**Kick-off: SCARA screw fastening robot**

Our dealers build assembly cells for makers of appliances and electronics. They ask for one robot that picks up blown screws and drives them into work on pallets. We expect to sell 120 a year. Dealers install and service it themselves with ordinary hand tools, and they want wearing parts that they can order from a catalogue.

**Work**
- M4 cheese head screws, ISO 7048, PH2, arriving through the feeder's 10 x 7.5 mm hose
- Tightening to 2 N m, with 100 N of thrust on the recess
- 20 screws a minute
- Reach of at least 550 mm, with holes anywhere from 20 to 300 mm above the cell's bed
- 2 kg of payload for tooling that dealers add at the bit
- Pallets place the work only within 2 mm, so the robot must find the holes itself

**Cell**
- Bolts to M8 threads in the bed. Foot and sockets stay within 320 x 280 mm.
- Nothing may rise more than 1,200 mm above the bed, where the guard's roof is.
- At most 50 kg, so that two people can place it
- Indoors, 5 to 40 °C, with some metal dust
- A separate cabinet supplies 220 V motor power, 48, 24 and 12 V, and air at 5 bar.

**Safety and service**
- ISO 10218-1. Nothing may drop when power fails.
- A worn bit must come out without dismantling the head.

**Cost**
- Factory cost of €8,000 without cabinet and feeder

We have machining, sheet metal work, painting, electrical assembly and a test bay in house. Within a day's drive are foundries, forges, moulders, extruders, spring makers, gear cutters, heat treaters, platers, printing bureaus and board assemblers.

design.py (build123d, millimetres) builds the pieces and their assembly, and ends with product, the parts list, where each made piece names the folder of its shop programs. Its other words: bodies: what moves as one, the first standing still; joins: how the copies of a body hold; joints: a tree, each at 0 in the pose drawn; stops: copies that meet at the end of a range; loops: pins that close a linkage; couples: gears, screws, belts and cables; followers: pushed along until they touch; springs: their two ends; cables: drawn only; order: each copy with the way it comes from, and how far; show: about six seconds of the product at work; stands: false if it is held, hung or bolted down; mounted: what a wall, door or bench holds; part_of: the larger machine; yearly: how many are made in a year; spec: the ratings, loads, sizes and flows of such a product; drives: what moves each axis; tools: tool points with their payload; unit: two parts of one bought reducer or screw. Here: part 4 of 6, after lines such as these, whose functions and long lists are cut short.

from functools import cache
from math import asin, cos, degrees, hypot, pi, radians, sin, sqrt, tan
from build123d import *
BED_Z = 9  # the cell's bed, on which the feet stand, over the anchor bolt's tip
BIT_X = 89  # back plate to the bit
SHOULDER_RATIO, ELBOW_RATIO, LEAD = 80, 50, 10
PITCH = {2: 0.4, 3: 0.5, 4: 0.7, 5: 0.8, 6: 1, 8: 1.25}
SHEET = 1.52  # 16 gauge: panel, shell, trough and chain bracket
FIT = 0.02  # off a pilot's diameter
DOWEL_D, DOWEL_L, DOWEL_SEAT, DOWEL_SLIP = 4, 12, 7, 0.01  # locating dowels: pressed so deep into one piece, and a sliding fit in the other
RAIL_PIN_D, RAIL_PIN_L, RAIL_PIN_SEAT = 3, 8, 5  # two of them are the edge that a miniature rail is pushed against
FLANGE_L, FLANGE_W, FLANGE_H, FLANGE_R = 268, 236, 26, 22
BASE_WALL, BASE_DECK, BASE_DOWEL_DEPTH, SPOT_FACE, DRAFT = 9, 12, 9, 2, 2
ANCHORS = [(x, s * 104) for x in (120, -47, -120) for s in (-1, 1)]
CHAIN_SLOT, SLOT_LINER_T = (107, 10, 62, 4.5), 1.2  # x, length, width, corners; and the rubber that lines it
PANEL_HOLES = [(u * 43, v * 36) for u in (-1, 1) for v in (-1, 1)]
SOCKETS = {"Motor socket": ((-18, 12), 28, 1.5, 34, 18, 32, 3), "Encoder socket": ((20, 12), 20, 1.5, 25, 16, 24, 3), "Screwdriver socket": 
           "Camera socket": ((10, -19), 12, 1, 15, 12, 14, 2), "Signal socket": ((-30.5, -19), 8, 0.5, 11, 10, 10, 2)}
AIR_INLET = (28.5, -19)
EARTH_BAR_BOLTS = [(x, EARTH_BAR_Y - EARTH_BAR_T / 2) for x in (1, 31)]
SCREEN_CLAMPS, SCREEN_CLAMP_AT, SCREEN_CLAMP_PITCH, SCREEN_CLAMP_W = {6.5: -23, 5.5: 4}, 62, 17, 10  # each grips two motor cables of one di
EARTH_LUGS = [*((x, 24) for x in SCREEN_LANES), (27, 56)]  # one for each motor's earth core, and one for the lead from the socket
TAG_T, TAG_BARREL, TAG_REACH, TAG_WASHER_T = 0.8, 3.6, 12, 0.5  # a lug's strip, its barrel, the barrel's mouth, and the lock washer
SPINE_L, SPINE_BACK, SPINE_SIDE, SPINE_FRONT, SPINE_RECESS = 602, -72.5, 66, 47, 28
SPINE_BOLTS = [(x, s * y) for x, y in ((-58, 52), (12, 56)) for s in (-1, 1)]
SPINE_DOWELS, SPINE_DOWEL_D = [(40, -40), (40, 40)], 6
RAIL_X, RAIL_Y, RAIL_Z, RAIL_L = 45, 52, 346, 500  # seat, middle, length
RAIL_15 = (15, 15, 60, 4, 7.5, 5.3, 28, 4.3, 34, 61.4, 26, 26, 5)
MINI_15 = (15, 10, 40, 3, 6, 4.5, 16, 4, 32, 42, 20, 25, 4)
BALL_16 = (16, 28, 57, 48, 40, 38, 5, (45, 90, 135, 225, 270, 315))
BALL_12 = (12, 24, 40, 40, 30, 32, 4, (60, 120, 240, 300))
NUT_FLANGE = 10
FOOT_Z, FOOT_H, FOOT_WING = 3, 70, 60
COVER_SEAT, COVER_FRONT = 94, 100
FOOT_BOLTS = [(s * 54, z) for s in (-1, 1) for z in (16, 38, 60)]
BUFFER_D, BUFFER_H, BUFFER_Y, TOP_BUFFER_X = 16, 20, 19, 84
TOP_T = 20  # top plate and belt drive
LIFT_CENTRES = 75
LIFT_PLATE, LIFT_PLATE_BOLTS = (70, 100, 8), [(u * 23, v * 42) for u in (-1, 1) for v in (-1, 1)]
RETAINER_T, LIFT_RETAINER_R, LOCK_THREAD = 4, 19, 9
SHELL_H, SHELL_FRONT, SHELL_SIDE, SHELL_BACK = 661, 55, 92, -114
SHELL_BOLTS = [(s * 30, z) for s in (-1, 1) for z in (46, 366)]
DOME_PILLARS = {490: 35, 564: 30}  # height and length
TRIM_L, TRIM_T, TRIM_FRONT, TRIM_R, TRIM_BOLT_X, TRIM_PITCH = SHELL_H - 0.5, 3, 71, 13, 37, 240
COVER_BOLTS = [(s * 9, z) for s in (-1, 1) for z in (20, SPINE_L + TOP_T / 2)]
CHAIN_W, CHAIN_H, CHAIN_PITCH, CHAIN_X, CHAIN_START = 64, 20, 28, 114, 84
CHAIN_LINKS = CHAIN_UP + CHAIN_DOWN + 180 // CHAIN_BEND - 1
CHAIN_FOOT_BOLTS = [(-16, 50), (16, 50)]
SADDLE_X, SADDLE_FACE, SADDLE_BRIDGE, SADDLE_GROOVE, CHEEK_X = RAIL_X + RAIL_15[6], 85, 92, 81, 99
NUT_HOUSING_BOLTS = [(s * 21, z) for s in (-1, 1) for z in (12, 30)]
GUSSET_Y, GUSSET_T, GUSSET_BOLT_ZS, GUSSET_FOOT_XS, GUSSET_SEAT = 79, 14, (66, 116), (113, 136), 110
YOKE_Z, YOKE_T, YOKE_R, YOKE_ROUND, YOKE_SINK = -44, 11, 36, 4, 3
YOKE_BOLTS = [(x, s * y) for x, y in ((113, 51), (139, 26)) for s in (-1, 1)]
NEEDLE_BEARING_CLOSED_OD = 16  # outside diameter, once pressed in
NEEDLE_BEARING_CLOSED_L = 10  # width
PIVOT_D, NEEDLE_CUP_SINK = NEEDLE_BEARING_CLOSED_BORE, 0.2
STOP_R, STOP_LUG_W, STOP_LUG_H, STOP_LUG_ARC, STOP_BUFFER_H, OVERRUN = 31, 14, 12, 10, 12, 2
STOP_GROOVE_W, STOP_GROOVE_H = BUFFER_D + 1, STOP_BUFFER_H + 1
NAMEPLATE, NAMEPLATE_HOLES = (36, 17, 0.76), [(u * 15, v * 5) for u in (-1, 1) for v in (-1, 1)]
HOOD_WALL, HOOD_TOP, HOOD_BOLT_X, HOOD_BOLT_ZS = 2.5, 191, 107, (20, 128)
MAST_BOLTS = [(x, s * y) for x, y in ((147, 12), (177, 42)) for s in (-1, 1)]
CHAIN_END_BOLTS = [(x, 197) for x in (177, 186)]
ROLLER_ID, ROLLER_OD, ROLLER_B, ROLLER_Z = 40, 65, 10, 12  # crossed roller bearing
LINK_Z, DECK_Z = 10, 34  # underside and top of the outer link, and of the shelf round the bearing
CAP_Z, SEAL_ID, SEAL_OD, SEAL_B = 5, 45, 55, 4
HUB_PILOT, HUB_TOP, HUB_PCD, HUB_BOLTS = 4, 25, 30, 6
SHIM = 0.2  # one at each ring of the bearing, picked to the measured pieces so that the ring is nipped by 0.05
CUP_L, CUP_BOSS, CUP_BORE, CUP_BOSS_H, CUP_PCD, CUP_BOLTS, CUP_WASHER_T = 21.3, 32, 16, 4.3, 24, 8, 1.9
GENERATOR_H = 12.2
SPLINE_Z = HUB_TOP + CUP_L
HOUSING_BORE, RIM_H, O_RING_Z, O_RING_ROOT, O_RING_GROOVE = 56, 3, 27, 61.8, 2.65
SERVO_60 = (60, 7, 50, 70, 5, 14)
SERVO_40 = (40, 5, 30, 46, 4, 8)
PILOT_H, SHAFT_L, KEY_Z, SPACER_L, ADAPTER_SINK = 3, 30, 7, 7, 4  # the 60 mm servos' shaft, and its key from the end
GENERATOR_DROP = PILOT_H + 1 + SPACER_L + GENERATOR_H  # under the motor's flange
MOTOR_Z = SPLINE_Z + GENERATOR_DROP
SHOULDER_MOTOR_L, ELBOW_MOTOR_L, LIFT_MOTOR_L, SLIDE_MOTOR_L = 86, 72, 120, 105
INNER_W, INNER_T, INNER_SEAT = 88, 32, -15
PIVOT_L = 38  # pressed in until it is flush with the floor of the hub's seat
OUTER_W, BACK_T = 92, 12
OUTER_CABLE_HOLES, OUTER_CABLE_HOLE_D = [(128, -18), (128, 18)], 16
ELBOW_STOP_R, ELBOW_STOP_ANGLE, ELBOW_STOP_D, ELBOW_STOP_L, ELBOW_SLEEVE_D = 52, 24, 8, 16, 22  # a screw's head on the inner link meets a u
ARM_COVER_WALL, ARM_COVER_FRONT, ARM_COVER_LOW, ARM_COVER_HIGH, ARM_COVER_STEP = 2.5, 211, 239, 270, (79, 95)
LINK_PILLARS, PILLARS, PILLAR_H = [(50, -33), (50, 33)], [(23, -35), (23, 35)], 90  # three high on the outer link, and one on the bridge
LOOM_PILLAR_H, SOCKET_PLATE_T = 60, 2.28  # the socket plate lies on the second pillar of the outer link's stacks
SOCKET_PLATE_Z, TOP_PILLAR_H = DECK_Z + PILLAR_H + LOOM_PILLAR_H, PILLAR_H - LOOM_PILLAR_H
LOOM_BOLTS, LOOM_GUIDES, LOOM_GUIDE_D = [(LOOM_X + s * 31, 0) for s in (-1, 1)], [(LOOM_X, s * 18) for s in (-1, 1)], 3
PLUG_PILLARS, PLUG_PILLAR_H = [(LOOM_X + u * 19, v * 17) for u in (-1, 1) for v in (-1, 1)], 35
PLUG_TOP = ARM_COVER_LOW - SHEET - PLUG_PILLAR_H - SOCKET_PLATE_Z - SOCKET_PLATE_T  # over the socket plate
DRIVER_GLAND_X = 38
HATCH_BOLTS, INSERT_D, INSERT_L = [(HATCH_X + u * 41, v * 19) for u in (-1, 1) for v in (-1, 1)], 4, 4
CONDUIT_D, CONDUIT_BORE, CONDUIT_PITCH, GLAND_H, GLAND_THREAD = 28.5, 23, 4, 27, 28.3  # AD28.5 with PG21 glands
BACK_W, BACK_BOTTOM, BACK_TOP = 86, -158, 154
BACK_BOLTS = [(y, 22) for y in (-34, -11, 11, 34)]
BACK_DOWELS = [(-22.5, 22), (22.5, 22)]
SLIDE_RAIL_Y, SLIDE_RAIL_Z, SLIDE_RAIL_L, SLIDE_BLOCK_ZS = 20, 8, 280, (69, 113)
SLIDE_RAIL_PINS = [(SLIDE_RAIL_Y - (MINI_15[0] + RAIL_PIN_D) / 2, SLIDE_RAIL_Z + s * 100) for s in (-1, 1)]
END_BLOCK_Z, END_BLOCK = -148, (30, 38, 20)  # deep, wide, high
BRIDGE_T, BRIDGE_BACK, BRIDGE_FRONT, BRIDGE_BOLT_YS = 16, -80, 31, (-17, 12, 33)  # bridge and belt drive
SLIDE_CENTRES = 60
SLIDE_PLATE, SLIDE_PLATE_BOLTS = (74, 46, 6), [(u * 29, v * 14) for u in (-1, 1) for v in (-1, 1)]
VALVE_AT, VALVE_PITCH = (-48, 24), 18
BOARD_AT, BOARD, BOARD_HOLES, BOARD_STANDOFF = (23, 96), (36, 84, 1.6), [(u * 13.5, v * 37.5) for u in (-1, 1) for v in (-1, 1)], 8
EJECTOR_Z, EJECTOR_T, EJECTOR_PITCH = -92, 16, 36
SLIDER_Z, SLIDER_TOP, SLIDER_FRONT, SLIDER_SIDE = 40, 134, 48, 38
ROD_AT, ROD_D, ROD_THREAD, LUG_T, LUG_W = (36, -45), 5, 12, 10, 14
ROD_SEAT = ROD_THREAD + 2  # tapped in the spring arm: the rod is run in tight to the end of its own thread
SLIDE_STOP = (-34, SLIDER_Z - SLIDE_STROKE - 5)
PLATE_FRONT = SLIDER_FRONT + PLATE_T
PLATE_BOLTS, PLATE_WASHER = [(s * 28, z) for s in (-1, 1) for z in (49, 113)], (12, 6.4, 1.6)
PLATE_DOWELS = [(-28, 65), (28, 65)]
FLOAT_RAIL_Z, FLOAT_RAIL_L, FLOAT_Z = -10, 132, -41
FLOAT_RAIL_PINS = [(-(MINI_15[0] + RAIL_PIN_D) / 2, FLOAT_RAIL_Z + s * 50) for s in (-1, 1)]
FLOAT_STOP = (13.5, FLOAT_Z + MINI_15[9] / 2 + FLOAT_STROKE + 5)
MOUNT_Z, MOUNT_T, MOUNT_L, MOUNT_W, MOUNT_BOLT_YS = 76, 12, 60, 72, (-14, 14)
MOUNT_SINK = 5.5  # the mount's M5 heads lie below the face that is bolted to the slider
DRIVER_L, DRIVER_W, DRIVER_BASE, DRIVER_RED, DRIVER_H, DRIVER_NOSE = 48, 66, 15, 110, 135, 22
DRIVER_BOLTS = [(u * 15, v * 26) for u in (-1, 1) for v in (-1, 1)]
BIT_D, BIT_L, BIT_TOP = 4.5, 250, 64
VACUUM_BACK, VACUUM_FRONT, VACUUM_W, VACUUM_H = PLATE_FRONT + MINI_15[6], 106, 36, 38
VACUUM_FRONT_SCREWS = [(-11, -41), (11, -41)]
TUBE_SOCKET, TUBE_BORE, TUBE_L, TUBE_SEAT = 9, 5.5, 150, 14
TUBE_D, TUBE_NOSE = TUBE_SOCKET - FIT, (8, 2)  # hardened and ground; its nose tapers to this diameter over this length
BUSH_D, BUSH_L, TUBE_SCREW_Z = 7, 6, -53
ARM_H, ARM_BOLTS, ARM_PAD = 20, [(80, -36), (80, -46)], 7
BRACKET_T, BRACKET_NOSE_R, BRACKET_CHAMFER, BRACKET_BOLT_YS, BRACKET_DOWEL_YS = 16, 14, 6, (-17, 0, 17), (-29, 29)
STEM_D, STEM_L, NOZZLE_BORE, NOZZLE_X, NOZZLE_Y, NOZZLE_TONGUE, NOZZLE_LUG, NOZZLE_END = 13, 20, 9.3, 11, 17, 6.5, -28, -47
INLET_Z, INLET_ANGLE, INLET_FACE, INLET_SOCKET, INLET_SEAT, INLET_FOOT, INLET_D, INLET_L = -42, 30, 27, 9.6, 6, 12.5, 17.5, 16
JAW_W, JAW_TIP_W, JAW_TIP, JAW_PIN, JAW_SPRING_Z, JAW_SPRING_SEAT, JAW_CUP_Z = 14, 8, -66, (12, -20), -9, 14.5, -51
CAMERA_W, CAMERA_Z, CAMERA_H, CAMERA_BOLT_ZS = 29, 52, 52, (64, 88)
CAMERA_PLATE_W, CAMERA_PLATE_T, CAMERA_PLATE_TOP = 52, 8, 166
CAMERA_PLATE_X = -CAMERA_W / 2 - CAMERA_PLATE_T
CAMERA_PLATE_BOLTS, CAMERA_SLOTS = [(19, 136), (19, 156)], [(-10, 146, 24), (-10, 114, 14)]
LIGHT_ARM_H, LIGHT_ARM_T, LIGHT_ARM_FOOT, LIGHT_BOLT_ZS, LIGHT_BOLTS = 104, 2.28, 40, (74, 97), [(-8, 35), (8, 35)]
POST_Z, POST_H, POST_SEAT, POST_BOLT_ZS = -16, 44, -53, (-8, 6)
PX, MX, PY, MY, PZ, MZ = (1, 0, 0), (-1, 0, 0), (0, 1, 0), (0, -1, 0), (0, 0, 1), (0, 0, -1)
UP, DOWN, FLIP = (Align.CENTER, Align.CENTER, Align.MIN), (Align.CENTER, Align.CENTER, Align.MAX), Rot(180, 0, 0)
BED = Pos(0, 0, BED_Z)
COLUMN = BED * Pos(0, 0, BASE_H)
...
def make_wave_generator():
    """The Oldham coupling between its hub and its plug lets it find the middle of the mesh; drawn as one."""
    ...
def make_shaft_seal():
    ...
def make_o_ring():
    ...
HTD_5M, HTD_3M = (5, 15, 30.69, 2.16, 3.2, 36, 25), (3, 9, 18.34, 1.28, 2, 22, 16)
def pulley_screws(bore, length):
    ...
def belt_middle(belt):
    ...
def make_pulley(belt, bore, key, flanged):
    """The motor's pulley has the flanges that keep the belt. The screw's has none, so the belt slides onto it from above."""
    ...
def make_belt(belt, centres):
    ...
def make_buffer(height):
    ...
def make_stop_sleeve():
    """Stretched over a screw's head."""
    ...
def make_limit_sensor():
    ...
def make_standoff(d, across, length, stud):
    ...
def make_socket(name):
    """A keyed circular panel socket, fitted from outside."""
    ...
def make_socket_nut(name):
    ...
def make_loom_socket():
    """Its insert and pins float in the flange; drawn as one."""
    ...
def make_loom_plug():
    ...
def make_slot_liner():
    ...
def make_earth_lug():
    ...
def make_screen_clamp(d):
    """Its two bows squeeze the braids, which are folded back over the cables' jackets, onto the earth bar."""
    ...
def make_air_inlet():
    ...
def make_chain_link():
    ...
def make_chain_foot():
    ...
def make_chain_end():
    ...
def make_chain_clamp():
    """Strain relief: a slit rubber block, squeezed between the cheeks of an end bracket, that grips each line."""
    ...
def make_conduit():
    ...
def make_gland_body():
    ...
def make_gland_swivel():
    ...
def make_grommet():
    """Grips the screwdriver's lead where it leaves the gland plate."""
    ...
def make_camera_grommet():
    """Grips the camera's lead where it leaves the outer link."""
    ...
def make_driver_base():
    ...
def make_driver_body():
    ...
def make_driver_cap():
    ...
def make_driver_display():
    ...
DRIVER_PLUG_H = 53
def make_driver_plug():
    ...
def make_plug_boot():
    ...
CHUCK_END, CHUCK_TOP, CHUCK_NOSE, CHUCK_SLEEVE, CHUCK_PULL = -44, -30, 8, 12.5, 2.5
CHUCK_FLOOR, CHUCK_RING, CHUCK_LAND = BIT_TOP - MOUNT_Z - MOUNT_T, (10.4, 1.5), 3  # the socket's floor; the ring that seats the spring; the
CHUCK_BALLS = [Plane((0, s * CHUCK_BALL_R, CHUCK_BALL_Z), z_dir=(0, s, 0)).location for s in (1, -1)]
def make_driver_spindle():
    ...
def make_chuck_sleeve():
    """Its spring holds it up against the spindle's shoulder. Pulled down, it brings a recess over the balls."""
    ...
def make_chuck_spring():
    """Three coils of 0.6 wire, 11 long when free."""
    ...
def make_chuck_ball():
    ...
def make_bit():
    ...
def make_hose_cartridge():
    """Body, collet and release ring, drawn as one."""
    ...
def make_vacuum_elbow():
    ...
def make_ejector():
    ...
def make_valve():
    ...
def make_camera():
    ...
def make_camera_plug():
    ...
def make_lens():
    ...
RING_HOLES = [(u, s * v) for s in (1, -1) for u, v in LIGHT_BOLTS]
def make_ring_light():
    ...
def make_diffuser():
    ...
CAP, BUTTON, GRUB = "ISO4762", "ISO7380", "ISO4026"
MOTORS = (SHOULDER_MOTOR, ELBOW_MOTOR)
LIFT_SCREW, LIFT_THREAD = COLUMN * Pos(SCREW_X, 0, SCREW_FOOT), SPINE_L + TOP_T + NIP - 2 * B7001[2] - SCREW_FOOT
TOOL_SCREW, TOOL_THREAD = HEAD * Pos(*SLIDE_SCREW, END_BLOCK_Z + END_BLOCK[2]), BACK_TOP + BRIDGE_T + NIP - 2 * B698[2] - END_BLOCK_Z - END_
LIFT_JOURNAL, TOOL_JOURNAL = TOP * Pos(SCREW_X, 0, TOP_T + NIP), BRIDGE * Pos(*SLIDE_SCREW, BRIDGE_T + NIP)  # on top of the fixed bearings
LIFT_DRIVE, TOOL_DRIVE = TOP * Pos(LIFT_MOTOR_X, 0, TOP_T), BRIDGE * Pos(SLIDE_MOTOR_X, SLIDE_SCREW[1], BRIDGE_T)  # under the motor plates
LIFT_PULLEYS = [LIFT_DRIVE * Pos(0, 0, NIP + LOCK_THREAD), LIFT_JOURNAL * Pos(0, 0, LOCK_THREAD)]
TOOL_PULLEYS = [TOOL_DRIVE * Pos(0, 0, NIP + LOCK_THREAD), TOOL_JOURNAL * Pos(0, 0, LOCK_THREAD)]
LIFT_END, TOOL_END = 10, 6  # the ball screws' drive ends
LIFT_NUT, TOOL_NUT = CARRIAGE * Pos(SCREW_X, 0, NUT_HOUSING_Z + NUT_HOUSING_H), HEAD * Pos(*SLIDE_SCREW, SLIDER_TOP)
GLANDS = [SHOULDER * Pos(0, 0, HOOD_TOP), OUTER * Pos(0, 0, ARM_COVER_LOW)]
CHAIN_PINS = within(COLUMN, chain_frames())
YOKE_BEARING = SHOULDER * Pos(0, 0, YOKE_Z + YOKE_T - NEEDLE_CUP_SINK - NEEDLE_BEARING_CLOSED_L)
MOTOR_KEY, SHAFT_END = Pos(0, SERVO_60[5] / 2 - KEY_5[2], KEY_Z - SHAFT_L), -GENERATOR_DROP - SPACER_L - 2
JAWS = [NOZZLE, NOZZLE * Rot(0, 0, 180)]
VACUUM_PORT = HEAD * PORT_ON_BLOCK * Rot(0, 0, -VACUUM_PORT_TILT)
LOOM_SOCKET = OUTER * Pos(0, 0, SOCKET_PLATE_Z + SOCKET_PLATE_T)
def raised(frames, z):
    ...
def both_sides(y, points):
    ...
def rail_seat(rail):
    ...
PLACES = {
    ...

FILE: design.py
    "Gusset": [CARRIAGE * Pos(0, s * GUSSET_Y) for s in (-1, 1)],
    "Bearing cap": CASES,
    "Lip seal": raised(CASES, CAP_Z),
    "Seal ring": OUTPUTS,
    "Roller bearing inner": raised(OUTPUTS, ROLLER_Z),
    "Roller bearing outer": raised(CASES, ROLLER_Z),
    "Inner shim": raised(OUTPUTS, ROLLER_Z - SHIM),
    "Outer shim": raised(CASES, ROLLER_Z + ROLLER_B),
    "Output hub": OUTPUTS,
    "Hub dowel": within(OUTPUTS, flat(DOWEL_SEAT - HUB_PILOT - DOWEL_L, HUB_DOWELS)),
    "Gear housing": CASES,
    "O-ring": raised(CASES, O_RING_Z),
    "Cup washer": raised(OUTPUTS, HUB_TOP + CUP_BOSS_H),
    "Motor adapter": CASES,
    "Generator spacer": within(MOTORS, [Pos(0, 0, GENERATOR_H - GENERATOR_DROP), Pos(0, 0, -GENERATOR_DROP) * FLIP]),
    "Key": within(MOTORS, [MOTOR_KEY]),
    "Shaft end washer": raised(MOTORS, SHAFT_END),
    "Stop buffer": within(INNER, flat(STOP_GROOVE_H - INNER_T, STOP_BUFFERS, MZ)),
    "Stop sleeve": within(OUTER, flat(LINK_Z, ELBOW_STOPS, MZ)),
    "Cover pillar": within(OUTER, [*flat(DECK_Z, LINK_PILLARS), *raised(ROOF_SEATS[2:], -PILLAR_H)]),
    "Plate pillar": within(OUTER, flat(DECK_Z + PILLAR_H, LINK_PILLARS)),
    "Top pillar": within(LOOM_SOCKET, flat(0, LINK_PILLARS)),
    "Plug pillar": within(LOOM_SOCKET, flat(PLUG_TOP, PLUG_PILLARS)),
    "Cover insert": within(GLANDS[1], flat(-SHEET, HATCH_BOLTS)),
    "Gland body": GLANDS,
    "Gland swivel": [INNER * Pos(0, 0, HOOD_TOP), ELBOW * Pos(0, 0, ARM_COVER_LOW)],
    "Gland nut": [GLANDS[0] * Pos(0, 0, -4) * FLIP, GLANDS[1] * Pos(0, 0, -SHEET) * FLIP],
    "Slide block": [HEAD * Pos(0, SLIDE_RAIL_Y, z) * ALONG_RAIL for z in SLIDE_BLOCK_ZS],
    "Slide bearing inner": [TOOL_SCREW * Pos(0, 0, -B698[2]), *(TOOL_JOURNAL * Pos(0, 0, -k * B698[2]) for k in (2, 1))],
    "Board standoff": within(BOARD_PLACE, flat(-BOARD_STANDOFF, BOARD_HOLES)),
    "Driver plate washer": within(HEAD, upright(PLATE_FRONT, PLATE_BOLTS)),
    "Chuck ball": within(DRIVER, CHUCK_BALLS),
    "Jaw": JAWS,
    "Jaw pin": within(JAWS, upright(-NOZZLE_X, [JAW_PIN])),
    "Jaw spring": within(JAWS, facing(PY, [(0, JAW_SPRING_SEAT - JAW_SPRING_L, JAW_SPRING_Z)])),
}
PLACES["Thrust bearing outer"], PLACES["Slide bearing outer"] = PLACES["Thrust bearing inner"], PLACES["Slide bearing inner"]
# Locating dowels and rail pins: the piece that they are pressed into, and the bottoms of their holes in it.
DOWELS = {
    "Saddle dowel": ("Saddle", within(CARRIAGE, upright(CHEEK_X - DOWEL_SEAT, SADDLE_DOWELS))),
    "Shelf dowel": ("Shelf", within(CARRIAGE, flat(DECK_Z - DOWEL_SEAT, SHELF_DOWELS))),
    "Link dowel": ("Outer link", within(HEAD, upright(-BACK_T - DOWEL_SEAT, BACK_DOWELS))),
    "Bracket dowel": ("Back plate", within(HEAD, flat(BACK_BOTTOM + DOWEL_SEAT, BRACKET_DOWELS, MZ))),
    "Slider dowel": ("Slider", within(HEAD, upright(SLIDER_FRONT - DOWEL_SEAT, PLATE_DOWELS))),
    "Mount dowel": ("Driver mount", within(HEAD, upright(PLATE_FRONT + DOWEL_SEAT, MOUNT_DOWELS, MX))),
    "Slide rail pin": ("Back plate", within(HEAD, upright(-RAIL_PIN_SEAT, SLIDE_RAIL_PINS))),
    "Float rail pin": ("Driver plate", within(HEAD, upright(PLATE_FRONT - RAIL_PIN_SEAT, FLOAT_RAIL_PINS))),
}
PLACES.update({name: places for name, (_, places) in DOWELS.items()})
# Standard, thread, length, and the seats.
SCREWS = {
    "Anchor bolt": (CAP, 8, FLANGE_H + BED_Z, within(BED, flat(FLANGE_H, ANCHORS))),
    "Panel screw": (BUTTON, 4, 8, within(PANEL, flat(SHEET, PANEL_HOLES))),
    "Earth bar screw": (BUTTON, 4, 10, within(PANEL, flat(SHEET, EARTH_BAR_BOLTS))),
    "Earth screw": (BUTTON, 4, 8, within(PANEL, on_earth_bar(EARTH_LUGS, TAG_T + TAG_WASHER_T))),
    "Screen clamp screw": (CAP, 4, 8, within(PANEL, on_earth_bar(SCREEN_CLAMP_BOLTS, TAG_T))),
    "Spine screw": (CAP, 8, 30, within(COLUMN, flat(SPOT_FACE - BASE_DECK, SPINE_BOLTS, MZ))),
    "Column rail screw": (CAP, 4, 20, within(COLUMN, upright(RAIL_X + rail_seat(RAIL_15), RAIL_BOLTS))),
    "Sensor screw": (CAP, 3, 12, within(COLUMN, upright(SPINE_RECESS + 6, SENSOR_BOLTS))),
    "Foot block screw": (CAP, 5, 25, within(COLUMN, upright(FOOT_WING, FOOT_BOLTS))),
    "Lift nut screw": (CAP, 5, 20, within(LIFT_NUT, flat(NUT_FLANGE, nut_holes(BALL_16)))),
    "Top plate screw": (CAP, 8, 30, within(TOP, flat(TOP_T - 9, SPINE_BOLTS))),
    "Lift retainer screw": (CAP, 4, 12, within(LIFT_JOURNAL, flat(RETAINER_T, LIFT_RETAINER_HOLES))),
    "Lift motor screw": (CAP, 5, 14, within(LIFT_MOTOR, flat(SERVO_60[1], motor_holes(SERVO_60)))),
    "Lift plate screw": (CAP, 5, 16, within(LIFT_DRIVE, flat(LIFT_PLATE[2], LIFT_PLATE_BOLTS))),
    "Lift pulley screw": (GRUB, 4, 5, within(LIFT_PULLEYS[0], pulley_screws(SERVO_60[5], 5)) + within(LIFT_PULLEYS[1], pulley_screws(LIFT_END, 5))),
    "Saddle screw": (CAP, 4, 12, within(CARRIAGE, upright(SADDLE_X + 7.5, BLOCK_BOLTS))),
    "Nut housing screw": (CAP, 5, 16, within(CARRIAGE, upright(SADDLE_BRIDGE - 5.5, NUT_HOUSING_BOLTS))),
    "Trim screw": (CAP, 4, 8, within(COLUMN, both_sides(SPINE_SIDE + TRIM_T, TRIM_BOLTS))),
    "Front cover screw": (BUTTON, 4, 16, within(COLUMN, upright(COVER_FRONT + SHEET, COVER_BOLTS))),
    "Chain foot screw": (CAP, 4, 10, within(COLUMN, upright(COVER_FRONT + SHEET + 3, CHAIN_FOOT_BOLTS))),
    "Chain end screw": (BUTTON, 3, 6, within(CARRIAGE, both_sides(CHAIN_W / 2 + SHEET, CHAIN_END_BOLTS))),
    "Shell screw": (BUTTON, 4, 8, within(COLUMN, upright(SHELL_BACK, SHELL_BOLTS, MX))),
    "Dome screw": (BUTTON, 4, 10, within(COLUMN, DOME_SEATS)),
    "Gusset screw": (CAP, 5, 20, within(CARRIAGE, upright(GUSSET_SEAT, GUSSET_BOLTS))),
    "Shelf screw": (CAP, 6, 30, within(CARRIAGE, flat(DECK_Z - 18, GUSSET_FEET, MZ))),
    "Yoke screw": (CAP, 6, 60, within(CARRIAGE, flat(YOKE_Z + YOKE_SINK, YOKE_BOLTS, MZ))),
    "Nameplate screw": (CAP, 2, 4, within(CARRIAGE * PLATE_ON_YOKE, flat(NAMEPLATE[2], NAMEPLATE_HOLES))),
    "Chain bracket screw": (CAP, 4, 10, within(CARRIAGE, flat(DECK_Z + SHEET, MAST_BOLTS))),
    "Shoulder cover screw": (BUTTON, 3, 8, within(CARRIAGE, HOOD_SEATS)),
    "Bearing cap screw": (CAP, 3, 35, within(CASES, flat(CAP_Z, JOINT_HOLES, MZ))),
    "Cup screw": (CAP, 5, 16, within(OUTPUTS, flat(HUB_TOP + CUP_BOSS_H + CUP_WASHER_T, CUP_HOLES))),
    "Adapter screw": (CAP, 3, 25, within(CASES, flat(MOTOR_Z - ADAPTER_SINK, SPLINE_HOLES))),
    "Joint motor screw": (CAP, 5, 16, within(MOTORS, flat(SERVO_60[1], motor_holes(SERVO_60)))),
    "Shaft end screw": (CAP, 5, 12, within(MOTORS, flat(SHAFT_END, [(0, 0)], MZ))),
    "Hub screw": (CAP, 5, 20, within(OUTPUTS, flat(INNER_SEAT, HUB_HOLES, MZ))),
    "Elbow stop screw": (CAP, ELBOW_STOP_D, ELBOW_STOP_L, [ELBOW * Pos(-ELBOW_STOP_R, 0), *PLACES["Stop sleeve"]]),
    "Loom socket screw": (CAP, 3, 6, within(LOOM_SOCKET, flat(-SOCKET_PLATE_T, LOOM_BOLTS, MZ))),
    "Plug pillar screw": (BUTTON, 3, 8, within(GLANDS[1], flat(0, PLUG_PILLARS))),
    "Gland plate screw": (BUTTON, 3, 6, within(GLANDS[1], flat(0, HATCH_BOLTS))),
    "Arm cover screw": (CAP, 4, 10, within(OUTER, raised(ROOF_SEATS, ARM_COVER_WALL))),
    "Back plate screw": (CAP, 6, 16, within(HEAD, upright(-7, BACK_BOLTS))),
    "Slide rail screw": (CAP, 3, 12, within(HEAD, upright(rail_seat(MINI_15), SLIDE_RAIL_BOLTS))),
    "End block screw": (CAP, 4, 40, within(HEAD, upright(END_BLOCK[0], END_BLOCK_BOLTS))),
    "Slide stop screw": (CAP, 6, 8, within(HEAD, upright(0, [SLIDE_STOP]) + upright(PLATE_FRONT, [FLOAT_STOP]))),
    "Slider screw": (CAP, 3, 20, within(HEAD, upright(MINI_15[6] + 16.5, SLIDE_BLOCK_BOLTS))),
    "Slide nut screw": (CAP, 4, 20, within(TOOL_NUT, flat(NUT_FLANGE, nut_holes(BALL_12)))),
    "Bridge screw": (CAP, 5, 20, within(BRIDGE, flat(BRIDGE_T - 6, BRIDGE_BOLTS))),
    "Slide retainer screw": (CAP, 3, 10, within(TOOL_JOURNAL, flat(RETAINER_T, SLIDE_RETAINER_HOLES))),
    "Slide motor screw": (CAP, 4, 10, within(SLIDE_MOTOR, flat(SERVO_40[1], motor_holes(SERVO_40)))),
    "Slide plate screw": (CAP, 4, 14, within(TOOL_DRIVE, flat(SLIDE_PLATE[2], SLIDE_PLATE_BOLTS))),
    "Slide pulley screw": (GRUB, 4, 4, within(TOOL_PULLEYS[0], pulley_screws(SERVO_40[5], 4)) + within(TOOL_PULLEYS[1], pulley_screws(TOOL_END, 4))),
    "Valve screw": (CAP, 3, 25, within(BRIDGE, flat(BRIDGE_T + 18, VALVE_BOLTS))),
    "Board screw": (BUTTON, 3, 6, within(BOARD_PLACE, flat(BOARD[2], BOARD_HOLES))),
    "Ejector screw": (CAP, 3, 25, within(HEAD, sideways(BACK_W / 2 + EJECTOR_T, EJECTOR_BOLTS))),
    "Driver plate screw": (CAP, 6, 20, raised(PLACES["Driver plate washer"], PLATE_WASHER[2])),
    "Float rail screw": (CAP, 3, 12, within(HEAD, upright(PLATE_FRONT + rail_seat(MINI_15), FLOAT_RAIL_BOLTS))),

    "Mount screw": (CAP, 5, 14, within(HEAD, upright(SLIDER_FRONT + MOUNT_SINK, MOUNT_BOLTS, MX))),
    "Driver screw": (CAP, 4, 20, within(DRIVER, flat(-MOUNT_T, DRIVER_BOLTS, MZ))),
    "Vacuum block screw": (CAP, 3, 30, within(HEAD, upright(VACUUM_BACK + 26.5, block_holes(MINI_15, 0, FLOAT_Z)))),
    "Tube screw": (GRUB, 4, 10, within(HEAD, upright(BIT_X + TUBE_D / 2 + 10, [(0, TUBE_SCREW_Z)]))),
    "Block front screw": (BUTTON, 3, 6, within(HEAD, upright(VACUUM_FRONT, VACUUM_FRONT_SCREWS))),
    "Spring arm screw": (CAP, 3, 12, within(HEAD, sideways(-VACUUM_W / 2 - ARM_PAD, ARM_BOLTS))),
    "Nozzle bracket screw": (CAP, 5, 20, within(HEAD, flat(BACK_BOTTOM - 10, BRACKET_BOLTS, MZ))),
    "Nozzle screw": (GRUB, 5, 6, within(NOZZLE, upright((STEM_D - FIT) / 2 + 6, [(0, BRACKET_T / 2)]))),
    "Camera post screw": (CAP, 4, 16, within(HEAD, sideways(POST_SEAT, POST_BOLTS))),
    "Camera plate screw": (CAP, 4, 16, within(CAMERA, upright(-CAMERA_W / 2, CAMERA_PLATE_BOLTS))),
    "Camera screw": (CAP, 3, 12, within(CAMERA, upright(CAMERA_PLATE_X, [(0, z) for z in CAMERA_BOLT_ZS], MX))),
    "Light arm screw": (BUTTON, 3, 8, within(CAMERA, both_sides(CAMERA_PLATE_W / 2 + LIGHT_ARM_T, LIGHT_ARM_BOLTS))),
    "Ring light screw": (CAP, 3, 8, within(CAMERA, flat(LIGHT_ARM_T, RING_HOLES))),
}
PLACES.update({name: row[3] for name, row in SCREWS.items()})


def placed(name, piece=None):
    piece = piece or make_screw(*SCREWS[name][:3])
    return [place * piece for place in PLACES[name]]


if __name__ == "__main__":
    assembly = Compound(children=[
        BED * make_base(),  # Base-1
        PANEL * make_connector_panel(),  # Connector panel-1
        *placed("Motor socket", make_socket("Motor socket")),  # Motor socket
        *placed("Motor socket nut", make_socket_nut("Motor socket")),  # Motor socket nut
        *placed("Encoder socket", make_socket("Encoder socket")),  # Encoder socket
        *placed("Encoder socket nut", make_socket_nut("Encoder socket")),  # Encoder socket nut
        *placed("Screwdriver socket", make_socket("Screwdriver socket")),  # Screwdriver socket
        *placed("Screwdriver socket nut", make_socket_nut("Screwdriver socket")),  # Screwdriver socket nut
        *placed("Camera socket", make_socket("Camera socket")),  # Camera socket
        *placed("Camera socket nut", make_socket_nut("Camera socket")),  # Camera socket nut
        *placed("Signal socket", make_socket("Signal socket")),  # Signal socket
        *placed("Signal socket nut", make_socket_nut("Signal socket")),  # Signal socket nut
        PANEL * Pos(*AIR_INLET, SHEET) * make_air_inlet(),  # Air inlet-1
        PANEL * Pos(*AIR_INLET) * Rot(0, 180, 0) * make_nut(12, 14, 2),  # Air inlet nut-1
        COLUMN * Pos(CHAIN_SLOT[0], 0, 1) * make_slot_liner(),  # Slot liner-1
        PANEL * make_earth_bar(),  # Earth bar-1
        *placed("Earth lug", make_earth_lug()),  # Earth lug
        *placed("Earth washer", sleeve(8, 4.3, TAG_WASHER_T)),  # Earth washer
        *placed("Large screen clamp", make_screen_clamp(max(SCREEN_CLAMPS))),  # Large screen clamp
        *placed("Small screen clamp", make_screen_clamp(min(SCREEN_CLAMPS))),  # Small screen clamp
        *placed("Spine dowel", make_dowel(SPINE_DOWEL_D, 16)),  # Spine dowel
        COLUMN * make_spine(),  # Spine-1
        *placed("Column rail", make_rail(RAIL_15, RAIL_L)),  # Column rail
        *placed("Column block", make_rail_block(RAIL_15)),  # Column block
        *placed("Limit sensor", make_limit_sensor()),  # Limit sensor
        COLUMN * make_foot_block(),  # Foot block-1
        *placed("Buffer", make_buffer(BUFFER_H)),  # Buffer
        LIFT_SCREW * make_ball_screw(BALL_16, LIFT_THREAD, B6000, B7001, LIFT_END, 28, KEY_3),  # Lift ball screw-1
        LIFT_NUT * make_ball_nut(BALL_16),  # Lift ball nut-1
        LIFT_SCREW * Pos(0, 0, -B6000[2]) * make_inner_ring(B6000),  # Foot bearing inner-1
        LIFT_SCREW * Pos(0, 0, -B6000[2]) * make_outer_ring(B6000),  # Foot bearing outer-1
        LIFT_SCREW * Pos(0, 0, -B6000[2] - 1) * make_circlip(B6000[0], 1),  # Lift circlip-1
        TOP * make_top_plate(),  # Top plate-1
        *placed("Thrust bearing inner", make_inner_ring(B7001)),  # Thrust bearing inner
        *placed("Thrust bearing outer", make_outer_ring(B7001)),  # Thrust bearing outer
        LIFT_JOURNAL * make_lift_bearing_retainer(),  # Lift bearing retainer-1
        LIFT_JOURNAL * make_round_nut(B7001[0], 20, 8),  # Lift lock nut-1
        LIFT_DRIVE * make_lift_motor_plate(),  # Lift motor plate-1
        LIFT_MOTOR * make_servo_case(SERVO_60, LIFT_MOTOR_L),  # Lift motor-1
        LIFT_MOTOR * make_servo_shaft(SERVO_60, LIFT_MOTOR_L),  # Lift motor shaft-1
        LIFT_MOTOR * MOTOR_KEY * make_key(KEY_5),  # Lift motor key-1
        LIFT_PULLEYS[1] * Pos(0, LIFT_END / 2 - KEY_3[2], 3) * make_key(KEY_3),  # Lift screw key-1
        LIFT_PULLEYS[0] * make_pulley(HTD_5M, SERVO_60[5], KEY_5, True),  # Lift motor pulley-1
        LIFT_PULLEYS[1] * make_pulley(HTD_5M, LIFT_END, KEY_3, False),  # Lift screw pulley-1
        LIFT_PULLEYS[0] * Pos(0, 0, belt_middle(HTD_5M)) * make_belt(HTD_5M, LIFT_CENTRES),  # Lift belt-1
        *placed("Corner trim", make_corner_trim()),  # Corner trim
        COLUMN * make_front_cover(),  # Front cover-1
        COLUMN * Pos(COVER_FRONT, 0) * make_chain_trough(),  # Chain trough-1
        CHAIN_PINS[0] * make_chain_foot(),  # Chain foot-1
        *placed("Chain link", make_chain_link()),  # Chain link
        CHAIN_PINS[-1] * make_chain_end(),  # Chain end-1
        *placed("Chain clamp", make_chain_clamp()),  # Chain clamp
        *placed("Shell standoff", make_standoff(4, 7, 40, 8)),  # Shell standoff
        COLUMN * make_column_shell(),  # Column shell-1
        *placed("Lower dome pillar", make_standoff(4, 7, max(DOME_PILLARS.values()), 8)),  # Lower dome pillar
        *placed("Upper dome pillar", make_standoff(4, 7, min(DOME_PILLARS.values()), 8)),  # Upper dome pillar
        COLUMN * make_dome(),  # Dome-1
        CARRIAGE * make_nut_housing(),  # Nut housing-1
        CARRIAGE * make_saddle(),  # Saddle-1
        *placed("Gusset", make_gusset()),  # Gusset
        CARRIAGE * make_shelf(),  # Shelf-1
        CARRIAGE * make_yoke(),  # Yoke-1
        CARRIAGE * PLATE_ON_YOKE * make_nameplate(),  # Nameplate-1
        CARRIAGE * make_chain_bracket(),  # Chain bracket-1
        CARRIAGE * make_shoulder_cover(),  # Shoulder cover-1
        YOKE_BEARING * make_needle_bearing_closed_needles(),  # Yoke bearing inner-1
        YOKE_BEARING * make_needle_bearing_closed_cup(),  # Yoke bearing outer-1
        INNER * Pos(0, 0, -HUB_PILOT - PIVOT_L) * make_pivot_pin(),  # Pivot pin-1
        *placed("Stop buffer", make_buffer(STOP_BUFFER_H)),  # Stop buffer
        *placed("Stop sleeve", make_stop_sleeve()),  # Stop sleeve
        *placed("Bearing cap", make_bearing_cap()),  # Bearing cap
        *placed("Lip seal", make_shaft_seal()),  # Lip seal
        *placed("Seal ring", make_seal_ring()),  # Seal ring
        *placed("Roller bearing inner", make_inner_ring(ROLLER)),  # Roller bearing inner
        *placed("Roller bearing outer", make_outer_ring(ROLLER)),  # Roller bearing outer
        *placed("Inner shim", sleeve(50, ROLLER_ID + 0.1, SHIM)),  # Inner shim
        *placed("Outer shim", sleeve(ROLLER_OD - 0.1, 52, SHIM)),  # Outer shim
        *placed("Output hub", make_output_hub()),  # Output hub
        *placed("Hub dowel", make_dowel(DOWEL_D, DOWEL_L)),  # Hub dowel
        *placed("Gear housing", make_gear_housing()),  # Gear housing
        *placed("O-ring", make_o_ring()),  # O-ring
        *placed("Cup washer", make_cup_washer()),  # Cup washer
        *placed("Motor adapter", make_motor_adapter()),  # Motor adapter
        *placed("Generator spacer", make_generator_spacer()),  # Generator spacer
        *placed("Key", make_key(KEY_5)),  # Key
        *placed("Shaft end washer", sleeve(20, 5.5, 2)),  # Shaft end washer
        SHOULDER * Pos(0, 0, SPLINE_Z) * make_circular_spline(),  # Shoulder circular spline-1
        INNER * Pos(0, 0, SPLINE_Z) * make_flexspline(),  # Shoulder flexspline-1
        SHOULDER_MOTOR * Pos(0, 0, -GENERATOR_DROP) * make_wave_generator(),  # Shoulder wave generator-1
        SHOULDER_MOTOR * make_servo_case(SERVO_60, SHOULDER_MOTOR_L),  # Shoulder motor-1
        SHOULDER_MOTOR * make_servo_shaft(SERVO_60, SHOULDER_MOTOR_L),  # Shoulder motor shaft-1
        INNER * make_inner_link(),  # Inner link-1
        OUTER * make_outer_link(),  # Outer link-1
        OUTER * Pos(0, 0, SPLINE_Z) * make_circular_spline(),  # Elbow circular spline-1
        ELBOW * Pos(0, 0, SPLINE_Z) * make_flexspline(),  # Elbow flexspline-1
        ELBOW_MOTOR * Pos(0, 0, -GENERATOR_DROP) * make_wave_generator(),  # Elbow wave generator-1
        ELBOW_MOTOR * make_servo_case(SERVO_60, ELBOW_MOTOR_L),  # Elbow motor-1
        ELBOW_MOTOR * make_servo_shaft(SERVO_60, ELBOW_MOTOR_L),  # Elbow motor shaft-1
        OUTER * make_arm_cover(),  # Arm cover-1
        *placed("Cover pillar", make_standoff(4, 7, PILLAR_H, 8)),  # Cover pillar
        *placed("Plate pillar", make_standoff(4, 7, LOOM_PILLAR_H, 8)),  # Plate pillar
        *placed("Top pillar", make_standoff(4, 7, TOP_PILLAR_H, 8)),  # Top pillar
        LOOM_SOCKET * Pos(0, 0, -SOCKET_PLATE_T) * make_socket_plate(),  # Socket plate-1
        LOOM_SOCKET * make_loom_socket(),  # Loom socket-1
        LOOM_SOCKET * make_loom_plug(),  # Loom plug-1
        *placed("Plug pillar", make_standoff(3, 5.5, PLUG_PILLAR_H, 6)),  # Plug pillar
        *placed("Cover insert", make_insert()),  # Cover insert
        GLANDS[1] * Pos(0, 0, -SHEET) * make_gland_plate(),  # Gland plate-1
        OUTER * Pos(DRIVER_GLAND_X, 0, ARM_COVER_LOW) * make_grommet(),  # Grommet-1
        OUTER * Pos(*OUTER_CABLE_HOLES[0], LINK_Z) * make_camera_grommet(),  # Camera grommet-1
        *placed("Gland body", make_gland_body()),  # Gland body
        *placed("Gland swivel", make_gland_swivel()),  # Gland swivel
        *placed("Gland nut", make_nut(GLAND_THREAD, 35, 5.5)),  # Gland nut
        INNER * make_conduit(),  # Conduit-1
        HEAD * make_back_plate(),  # Back plate-1
        HEAD * Pos(0, SLIDE_RAIL_Y, SLIDE_RAIL_Z) * ALONG_RAIL * make_rail(MINI_15, SLIDE_RAIL_L),  # Slide rail-1
        *placed("Slide block", make_rail_block(MINI_15)),  # Slide block
        HEAD * make_end_block(),  # End block-1
        BRIDGE * make_bridge(),  # Bridge-1
        TOOL_SCREW * make_ball_screw(BALL_12, TOOL_THREAD, B698, B698, TOOL_END, 22, KEY_2),  # Slide ball screw-1
        TOOL_NUT * make_ball_nut(BALL_12),  # Slide ball nut-1
        *placed("Slide bearing inner", make_inner_ring(B698)),  # Slide bearing inner
        *placed("Slide bearing outer", make_outer_ring(B698)),  # Slide bearing outer
        TOOL_SCREW * Pos(0, 0, -B698[2] - 0.8) * make_circlip(B698[0], 0.8),  # Slide circlip-1
        TOOL_JOURNAL * make_slide_bearing_retainer(),  # Slide bearing retainer-1
        TOOL_JOURNAL * make_round_nut(B698[0], 14, 7),  # Slide lock nut-1
        TOOL_DRIVE * make_slide_motor_plate(),  # Slide motor plate-1
        SLIDE_MOTOR * make_servo_case(SERVO_40, SLIDE_MOTOR_L),  # Slide motor-1
        SLIDE_MOTOR * make_servo_shaft(SERVO_40, SLIDE_MOTOR_L, SLIDE_SHAFT_L),  # Slide motor shaft-1
        SLIDE_MOTOR * Pos(0, SERVO_40[5] / 2 - KEY_3_SHORT[2], SLIDE_KEY_Z - SLIDE_SHAFT_L) * make_key(KEY_3_SHORT),  # Slide motor key-1
        TOOL_PULLEYS[1] * Pos(0, TOOL_END / 2 - KEY_2[2], 3) * make_key(KEY_2),  # Slide screw key-1
        TOOL_PULLEYS[0] * make_pulley(HTD_3M, SERVO_40[5], KEY_3_SHORT, True),  # Slide motor pulley-1
        TOOL_PULLEYS[1] * make_pulley(HTD_3M, TOOL_END, KEY_2, False),  # Slide screw pulley-1
        TOOL_PULLEYS[0] * Pos(0, 0, belt_middle(HTD_3M)) * make_belt(HTD_3M, SLIDE_CENTRES),  # Slide belt-1
        BRIDGE * Pos(*VALVE_AT, BRIDGE_T) * make_valve(),  # Vacuum valve-1
        *placed("Board standoff", make_standoff(3, 5.5, BOARD_STANDOFF, 6)),  # Board standoff
        BOARD_PLACE * make_io_board(),  # IO board-1
        HEAD * Pos(0, BACK_W / 2, EJECTOR_Z) * make_ejector(),  # Ejector-1
        HEAD * make_slider(),  # Slider-1
        HEAD * make_driver_plate(),  # Driver plate-1
        *placed("Driver plate washer", sleeve(*PLATE_WASHER)),  # Driver plate washer
        DRIVER * make_driver_mount(),  # Driver mount-1
        DRIVER * make_driver_base(),  # Screwdriver base-1
        DRIVER * make_driver_body(),  # Screwdriver body-1
        DRIVER * make_driver_cap(),  # Screwdriver cap-1
        DRIVER * make_driver_display(),  # Screwdriver display-1
        DRIVER * Pos(0, 0, DRIVER_H) * make_driver_plug(),  # Screwdriver plug-1
        DRIVER * Pos(0, 0, DRIVER_H + DRIVER_PLUG_H) * make_plug_boot(),  # Plug boot-1
        DRIVER * make_driver_spindle(),  # Screwdriver spindle-1
        DRIVER * make_chuck_sleeve(),  # Chuck sleeve-1
        DRIVER * Pos(0, 0, CHUCK_END + CHUCK_RING[1]) * make_chuck_spring(),  # Chuck spring-1
        *placed("Chuck ball", make_chuck_ball()),  # Chuck ball
        HEAD * Pos(BIT_X, 0, BIT_TOP) * make_bit(),  # Bit-1
        HEAD * Pos(PLATE_FRONT, 0, FLOAT_RAIL_Z) * ALONG_RAIL * make_rail(MINI_15, FLOAT_RAIL_L),  # Float rail-1
        HEAD * Pos(PLATE_FRONT, 0, FLOAT_Z) * ALONG_RAIL * make_rail_block(MINI_15),  # Float block-1
        HEAD * make_vacuum_block(),  # Vacuum block-1
        HEAD * Pos(BIT_X, 0, FLOAT_Z + VACUUM_H / 2) * make_bit_bush(),  # Bit bush-1
        HEAD * Pos(BIT_X, 0, FLOAT_Z - VACUUM_H / 2 + TUBE_SEAT - TUBE_L) * make_vacuum_tube(),  # Vacuum tube-1
        VACUUM_PORT * make_vacuum_elbow(),  # Vacuum elbow-1
        HEAD * make_spring_arm(),  # Spring arm-1
        HEAD * Pos(*ROD_AT, ROD_Z) * make_guide_rod(),  # Guide rod-1
        HEAD * Pos(*ROD_AT, FLOAT_Z + ARM_H / 2) * make_float_spring(),  # Float spring-1
        HEAD * Pos(*ROD_AT, SLIDER_TOP) * make_nut(ROD_D, 8, 6),  # Rod nut-1
        HEAD * make_nozzle_bracket(),  # Nozzle bracket-1
        NOZZLE * make_nozzle_body(),  # Nozzle body-1
        NOZZLE * INLET * make_feed_inlet(),  # Feed inlet-1
        NOZZLE * INLET * Pos(0, 0, INLET_L) * make_hose_cartridge(),  # Hose cartridge-1
        *placed("Jaw", make_jaw()),  # Jaw
        *placed("Jaw pin", make_dowel(3, 2 * NOZZLE_X)),  # Jaw pin
        *placed("Jaw spring", make_jaw_spring()),  # Jaw spring
        HEAD * make_camera_post(),  # Camera post-1
        CAMERA * make_camera_plate(),  # Camera plate-1
        CAMERA * make_camera(),  # Camera-1
        CAMERA * make_camera_plug(),  # Camera plug-1
        CAMERA * make_lens(),  # Lens-1
        CAMERA * make_inner_light_arm(),  # Inner light arm-1
        CAMERA * make_outer_light_arm(),  # Outer light arm-1
        CAMERA * make_ring_light(),  # Ring light-1
        CAMERA * make_diffuser(),  # Diffuser-1
        *placed("Saddle dowel", make_dowel(DOWEL_D, DOWEL_L)),  # Saddle dowel
        *placed("Shelf dowel", make_dowel(DOWEL_D, DOWEL_L)),  # Shelf dowel
        *placed("Link dowel", make_dowel(DOWEL_D, DOWEL_L)),  # Link dowel
        *placed("Bracket dowel", make_dowel(DOWEL_D, DOWEL_L)),  # Bracket dowel
        *placed("Slider dowel", make_dowel(DOWEL_D, DOWEL_L)),  # Slider dowel
        *placed("Mount dowel", make_dowel(DOWEL_D, DOWEL_L)),  # Mount dowel
        *placed("Slide rail pin", make_dowel(RAIL_PIN_D, RAIL_PIN_L)),  # Slide rail pin
        *placed("Float rail pin", make_dowel(RAIL_PIN_D, RAIL_PIN_L)),  # Float rail pin
        *placed("Anchor bolt"),  # Anchor bolt
        *placed("Panel screw"),  # Panel screw
        *placed("Earth bar screw"),  # Earth bar screw
        *placed("Earth screw"),  # Earth screw
        *placed("Screen clamp screw"),  # Screen clamp screw
        *placed("Spine screw"),  # Spine screw
        *placed("Column rail screw"),  # Column rail screw
        *placed("Sensor screw"),  # Sensor screw
        *placed("Foot block screw"),  # Foot block screw
        *placed("Lift nut screw"),  # Lift nut screw
        *placed("Top plate screw"),  # Top plate screw
        *placed("Lift retainer screw"),  # Lift retainer screw
        *placed("Lift motor screw"),  # Lift motor screw
        *placed("Lift plate screw"),  # Lift plate screw
        *placed("Lift pulley screw"),  # Lift pulley screw
        *placed("Saddle screw"),  # Saddle screw
        *placed("Nut housing screw"),  # Nut housing screw
        *placed("Trim screw"),  # Trim screw
        *placed("Front cover screw"),  # Front cover screw
        *placed("Chain foot screw"),  # Chain foot screw
        *placed("Chain end screw"),  # Chain end screw
        *placed("Shell screw"),  # Shell screw
        *placed("Dome screw"),  # Dome screw
        *placed("Gusset screw"),  # Gusset screw
        *placed("Shelf screw"),  # Shelf screw
        *placed("Yoke screw"),  # Yoke screw
        *placed("Nameplate screw"),  # Nameplate screw
        *placed("Chain bracket screw"),  # Chain bracket screw
        *placed("Shoulder cover screw"),  # Shoulder cover screw
        *placed("Bearing cap screw"),  # Bearing cap screw
        *placed("Cup screw"),  # Cup screw
        *placed("Adapter screw"),  # Adapter screw
        *placed("Joint motor screw"),  # Joint motor screw
        *placed("Shaft end screw"),  # Shaft end screw
        *placed("Hub screw"),  # Hub screw
        *placed("Elbow stop screw"),  # Elbow stop screw
        *placed("Arm cover screw"),  # Arm cover screw
        *placed("Loom socket screw"),  # Loom socket screw
        *placed("Plug pillar screw"),  # Plug pillar screw
        *placed("Gland plate screw"),  # Gland plate screw
        *placed("Back plate screw"),  # Back plate screw
        *placed("Slide rail screw"),  # Slide rail screw
        *placed("End block screw"),  # End block screw
        *placed("Slide stop screw"),  # Slide stop screw
        *placed("Slider screw"),  # Slider screw
        *placed("Slide nut screw"),  # Slide nut screw
        *placed("Bridge screw"),  # Bridge screw
        *placed("Slide retainer screw"),  # Slide retainer screw
        *placed("Slide motor screw"),  # Slide motor screw
        *placed("Slide plate screw"),  # Slide plate screw
        *placed("Slide pulley screw"),  # Slide pulley screw
        *placed("Valve screw"),  # Valve screw
        *placed("Board screw"),  # Board screw
        *placed("Ejector screw"),  # Ejector screw
        *placed("Driver plate screw"),  # Driver plate screw
        *placed("Float rail screw"),  # Float rail screw
        *placed("Mount screw"),  # Mount screw
        *placed("Driver screw"),  # Driver screw
        *placed("Vacuum block screw"),  # Vacuum block screw
        *placed("Tube screw"),  # Tube screw
        *placed("Block front screw"),  # Block front screw
        *placed("Spring arm screw"),  # Spring arm screw
        *placed("Nozzle bracket screw"),  # Nozzle bracket screw
        *placed("Nozzle screw"),  # Nozzle screw
        *placed("Camera post screw"),  # Camera post screw
        *placed("Camera plate screw"),  # Camera plate screw
        *placed("Camera screw"),  # Camera screw
        *placed("Light arm screw"),  # Light arm screw
        *placed("Ring light screw"),  # Ring light screw
    ])


# ================================================================ the product
def every(*names, joint=None):
    """The copies of these pieces; with joint, only those of the shoulder (0) or of the elbow (1). A name with a number is that copy."""
    out = []
    for name in names:
        copies = [name] if name[-1].isdigit() else [f"{name}-{k + 1}" for k in range(len(PLACES.get(name, [0])))]
        out += copies if joint is None else copies[joint * len(copies) // 2:(joint + 1) * len(copies) // 2]
    return out


def at(frame, x=0, y=0, z=0):
    return [round(v, 3) for v in (frame * Pos(x, y, z)).position]


def toward(frame, way):
    return [round(v, 6) for v in (frame * Pos(*way)).position - frame.position]


def made(material, finish, **words):
    return {"material": material, "finish": finish, **words}


def bought(name, finish, material=None, grams=None, threads=None, **words):
    return {"bought": name, "finish": finish, **{key: value for key, value in (("material", material), ("grams", grams), ("threads", threads)) if value}, **words}


def threads(places, d, depth, male=False, pitch=None):
    return [{"male": male, "d": d, "pitch": pitch or PITCH[d], "from": at(place), "to": at(place, z=-depth)} for place in places]


AL, EXTRUDED, STAINLESS, STEEL = "aluminium 6061-T6", "aluminium 6063-T6", "stainless steel 304", "steel C45"
YELLOW, BLACK, RED, BRIGHT = "#f0cf08 paint", "#2b2c30 anodised aluminium", "#a3323c anodised aluminium", "aluminium"
COLUMN_GUIDE, SLIDE_GUIDE, FLOAT_GUIDE = (f"profile rail and carriage {size}, standard, {length} long, {load} kN" for size, length, load in ((15, RAIL_L, 11.4), ("miniature 15", SLIDE_RAIL_L, 4.61), ("miniature 15", FLOAT_RAIL_L, 4.61)))
LIFT_UNIT, TOOL_UNIT = f"ball screw and nut 16 x {LEAD}, thread {LIFT_THREAD:.0f} long, ends machined with keyway, 10.8 kN", f"ball screw and nut 12 x {LEAD}, thread {TOOL_THREAD:.0f} long, ends machined with keyway, 3.9 kN"
LIFT_SERVO, SHOULDER_SERVO, ELBOW_SERVO, SLIDE_SERVO = (f"AC servo motor {size} mm, 220 V {watts} W, {torque} N m, 3000 rpm, absolute encoder{brake}" for size, watts, torque, brake in (
    (60, 400, 1.27, ", 24 V holding brake"), (60, 400, 1.27, ""), (60, 200, 0.64, ""), (40, 100, 0.32, ", 24 V holding brake")))
SCREWDRIVER = "smart servo screwdriver 48 V 100 W, 2 N m, 2000 rpm, with planetary gearbox, torque transducer, ball-lock bit chuck, display and lead"
ROLLER_UNIT, THRUST_UNIT, GLAND_UNIT = "crossed roller bearing RB4010, 40 x 65 x 10, shielded", "angular contact ball bearing 7001, 12 x 28 x 8, for pairing", "swivel conduit gland PG21 for AD28.5, with clip"
NEEDLE_UNIT = f"closed needle bearing BK1210, {PIVOT_D} x {NEEDLE_BEARING_CLOSED_OD} x {NEEDLE_BEARING_CLOSED_L}"
CAMERA_UNIT, LIGHT_UNIT = "industrial camera 29 x 29, C-mount, 12 V 3 W, with lead", "LED ring light 80 mm, 24 V 5 W, with diffuser"
CHAIN_UNIT = f"cable chain 16 x 54 inside, R 30, {CHAIN_LINKS} links, with end brackets and their rubber strain relief blocks, one bracket with brass M3 inserts"
LOOM_UNIT = "modular docking connector, keyed, with floating socket and guide pins, crimp contacts: 10 poles 400 V 10 A, 30 signal poles and a coupling for 4 mm air tube, with cable clamp"
C_MOUNT, PG21 = 0.794, 1.588  # pitches

PIECES = {name: {"folder": name.lower().replace(" ", "_"), **words} for name, words in {
    "Base": made("aluminium A356", YELLOW),
    "Connector panel": made(STAINLESS, "stainless steel"),
    "Spine": made(EXTRUDED, BLACK),
    "Foot block": made(AL, BRIGHT),
    "Top plate": made(AL, BLACK),
    "Lift bearing retainer": made(AL, BRIGHT),
    "Lift motor plate": made(AL, BRIGHT),
    "Corner trim": made(EXTRUDED, YELLOW),
    "Front cover": made(EXTRUDED, BLACK),
    "Chain trough": made(STAINLESS, "stainless steel"),
    "Column shell": made("aluminium 5052-H32", YELLOW),
    "Dome": made("ABS V0", YELLOW),
    "Nut housing": made(AL, BLACK),
    "Saddle": made(AL, BLACK),
    "Gusset": made(AL, BLACK),
    "Shelf": made(AL, BLACK),
    "Yoke": made(AL, BLACK),
    "Nameplate": made("brass C260", "brass"),
    "Chain bracket": made(STAINLESS, "stainless steel"),
    "Shoulder cover": made("ABS V0", YELLOW),
    "Bearing cap": made(AL, BRIGHT),
    "Seal ring": made(STEEL, "steel"),
    "Output hub": made(STEEL, "steel"),
    "Gear housing": made("aluminium 7075-T6", BRIGHT),
    "Cup washer": made(STEEL, "steel"),
    "Motor adapter": made(AL, BRIGHT),
    "Generator spacer": made(AL, BRIGHT),
    "Inner link": made(AL, BLACK),
    "Outer link": made(AL, BLACK),
    "Arm cover": made("ABS V0", YELLOW),
    "Back plate": made(AL, BLACK),
    "End block": made(AL, BLACK),
    "Bridge": made(AL, BLACK),
    "Slide bearing retainer": made(AL, BRIGHT),
    "Slide motor plate": made(AL, BRIGHT),
    "IO board": made("FR4", "green"),
    "Slider": made(AL, BLACK),
    "Driver plate": made(AL, BLACK),
    "Driver mount": made(AL, BLACK),
    "Vacuum block": made(AL, RED),
    "Bit bush": made("phosphor bronze", "bronze"),
    "Vacuum tube": made("stainless steel 420", "stainless steel"),
    "Spring arm": made(AL, RED),
    "Guide rod": made(STAINLESS, "stainless steel", threads=threads([FLIP, Pos(0, 0, ROD_L)], ROD_D, ROD_THREAD, True)),
    "Float spring": made(STAINLESS, "stainless steel"),
    "Nozzle bracket": made(AL, RED),
    "Nozzle body": made(STEEL, "chrome"),
    "Feed inlet": made(STAINLESS, "stainless steel"),
    "Jaw": made("tool steel O1", "steel"),
    "Jaw spring": made(STAINLESS, "stainless steel"),
    "Camera post": made(AL, BLACK),
    "Camera plate": made(AL, BLACK),
    "Inner light arm": made(STAINLESS, "stainless steel"),
    "Outer light arm": made(STAINLESS, "stainless steel"),
    "Gland plate": made("aluminium 5052-H32", YELLOW),
    "Socket plate": made(STAINLESS, "stainless steel"),
    "Earth bar": made(AL, "tin"),
}.items()}
PIECES["Spring arm"]["threads"] = threads(flat(FLOAT_Z + ARM_H / 2, [ROD_AT]), ROD_D, ROD_SEAT)
PIECES.update({
    **{name: bought(f"keyed circular panel socket M{thread} x {pitch}, crimp contacts, {rating}", "nickel", "brass", grams, threads([Pos()], thread, 12, True, pitch))
       for (name, (_, thread, pitch, *_)), (rating, grams) in zip(SOCKETS.items(), (("17 poles, 400 V 10 A", 60), ("19 poles, 60 V 3 A", 32), ("8 poles, 60 V 5 A", 20), ("12 poles, 30 V 1.5 A", 12), ("8 poles, 30 V 1.5 A", 5)))},
    **{f"{name} nut": bought(f"thin panel nut M{thread} x {pitch}, hexagon {across}, {height} thick, brass", "nickel", "brass", grams, threads([Pos(0, 0, height)], thread, height, pitch=pitch))
       for (name, (_, thread, pitch, _, _, across, height)), grams in zip(SOCKETS.items(), (6.9, 4.7, 2.4, 1, 0.6))},
    "Air inlet nut": bought("thin panel nut M12 x 1, hexagon 14, 2 thick, brass", "nickel", "brass", 1, threads([Pos(0, 0, 2)], 12, 2, pitch=1)),
    "Slot liner": bought("self-adhesive rubber strip 14 x 1.2, 135 long", "black rubber", "rubber", 3),
    "Air inlet": bought("push-in bulkhead union M12 x 1, 6 mm to 4 mm tube", "nickel", "brass", 12, threads([Pos()], 12, 14, True, 1)),
    "Earth washer": bought("serrated lock washer DIN 6798 M4, 4.3 x 8 x 0.5", "stainless steel", "stainless steel", 0.2),
    "Earth lug": bought("crimp ring lug M4, bare, for 0.25 to 1.5 mm2", "tin", "copper", 0.7),
    **{name: bought(f"twin screen clamp for two {d} mm cables, tinned, for one M4 screw", "tin", "steel", 2.5) for name, d in zip(("Large screen clamp", "Small screen clamp"), SCREEN_CLAMPS)},
    "Spine dowel": bought("ISO2338 6x16", "steel"),
    "Column rail": bought(COLUMN_GUIDE, "steel", "steel", 725),
    "Column block": bought(COLUMN_GUIDE, "steel", "steel", 180, threads(block_threads(RAIL_15), RAIL_15[3], RAIL_15[12])),
    "Limit sensor": bought("inductive proximity sensor 24 V, 4 mm on all metals, normally closed", "black plastic", "PBT", 8),
    "Buffer": bought("urethane buffer 16 x 20 with M5 stud", "black rubber", "rubber", 8, threads([Pos()], 5, 8, True)),
    "Lift ball screw": bought(LIFT_UNIT, "steel", "steel", 830, threads([Pos(0, 0, LIFT_THREAD + 2 * B7001[2] + LOCK_THREAD)], B7001[0], LOCK_THREAD, True, 1)),
    "Lift ball nut": bought(LIFT_UNIT, "steel", "steel", 230),
    "Foot bearing inner": bought("BEARING 6000", "steel"),
    "Foot bearing outer": bought("BEARING 6000", "steel"),
    "Lift circlip": bought("shaft circlip DIN 471 10 x 1, groove 9.6 x 1.1", "blackened steel", "spring steel", 0.4, flexible=True),
    "Thrust bearing inner": bought(THRUST_UNIT, "steel", "steel", 7),
    "Thrust bearing outer": bought(THRUST_UNIT, "steel", "steel", 14),
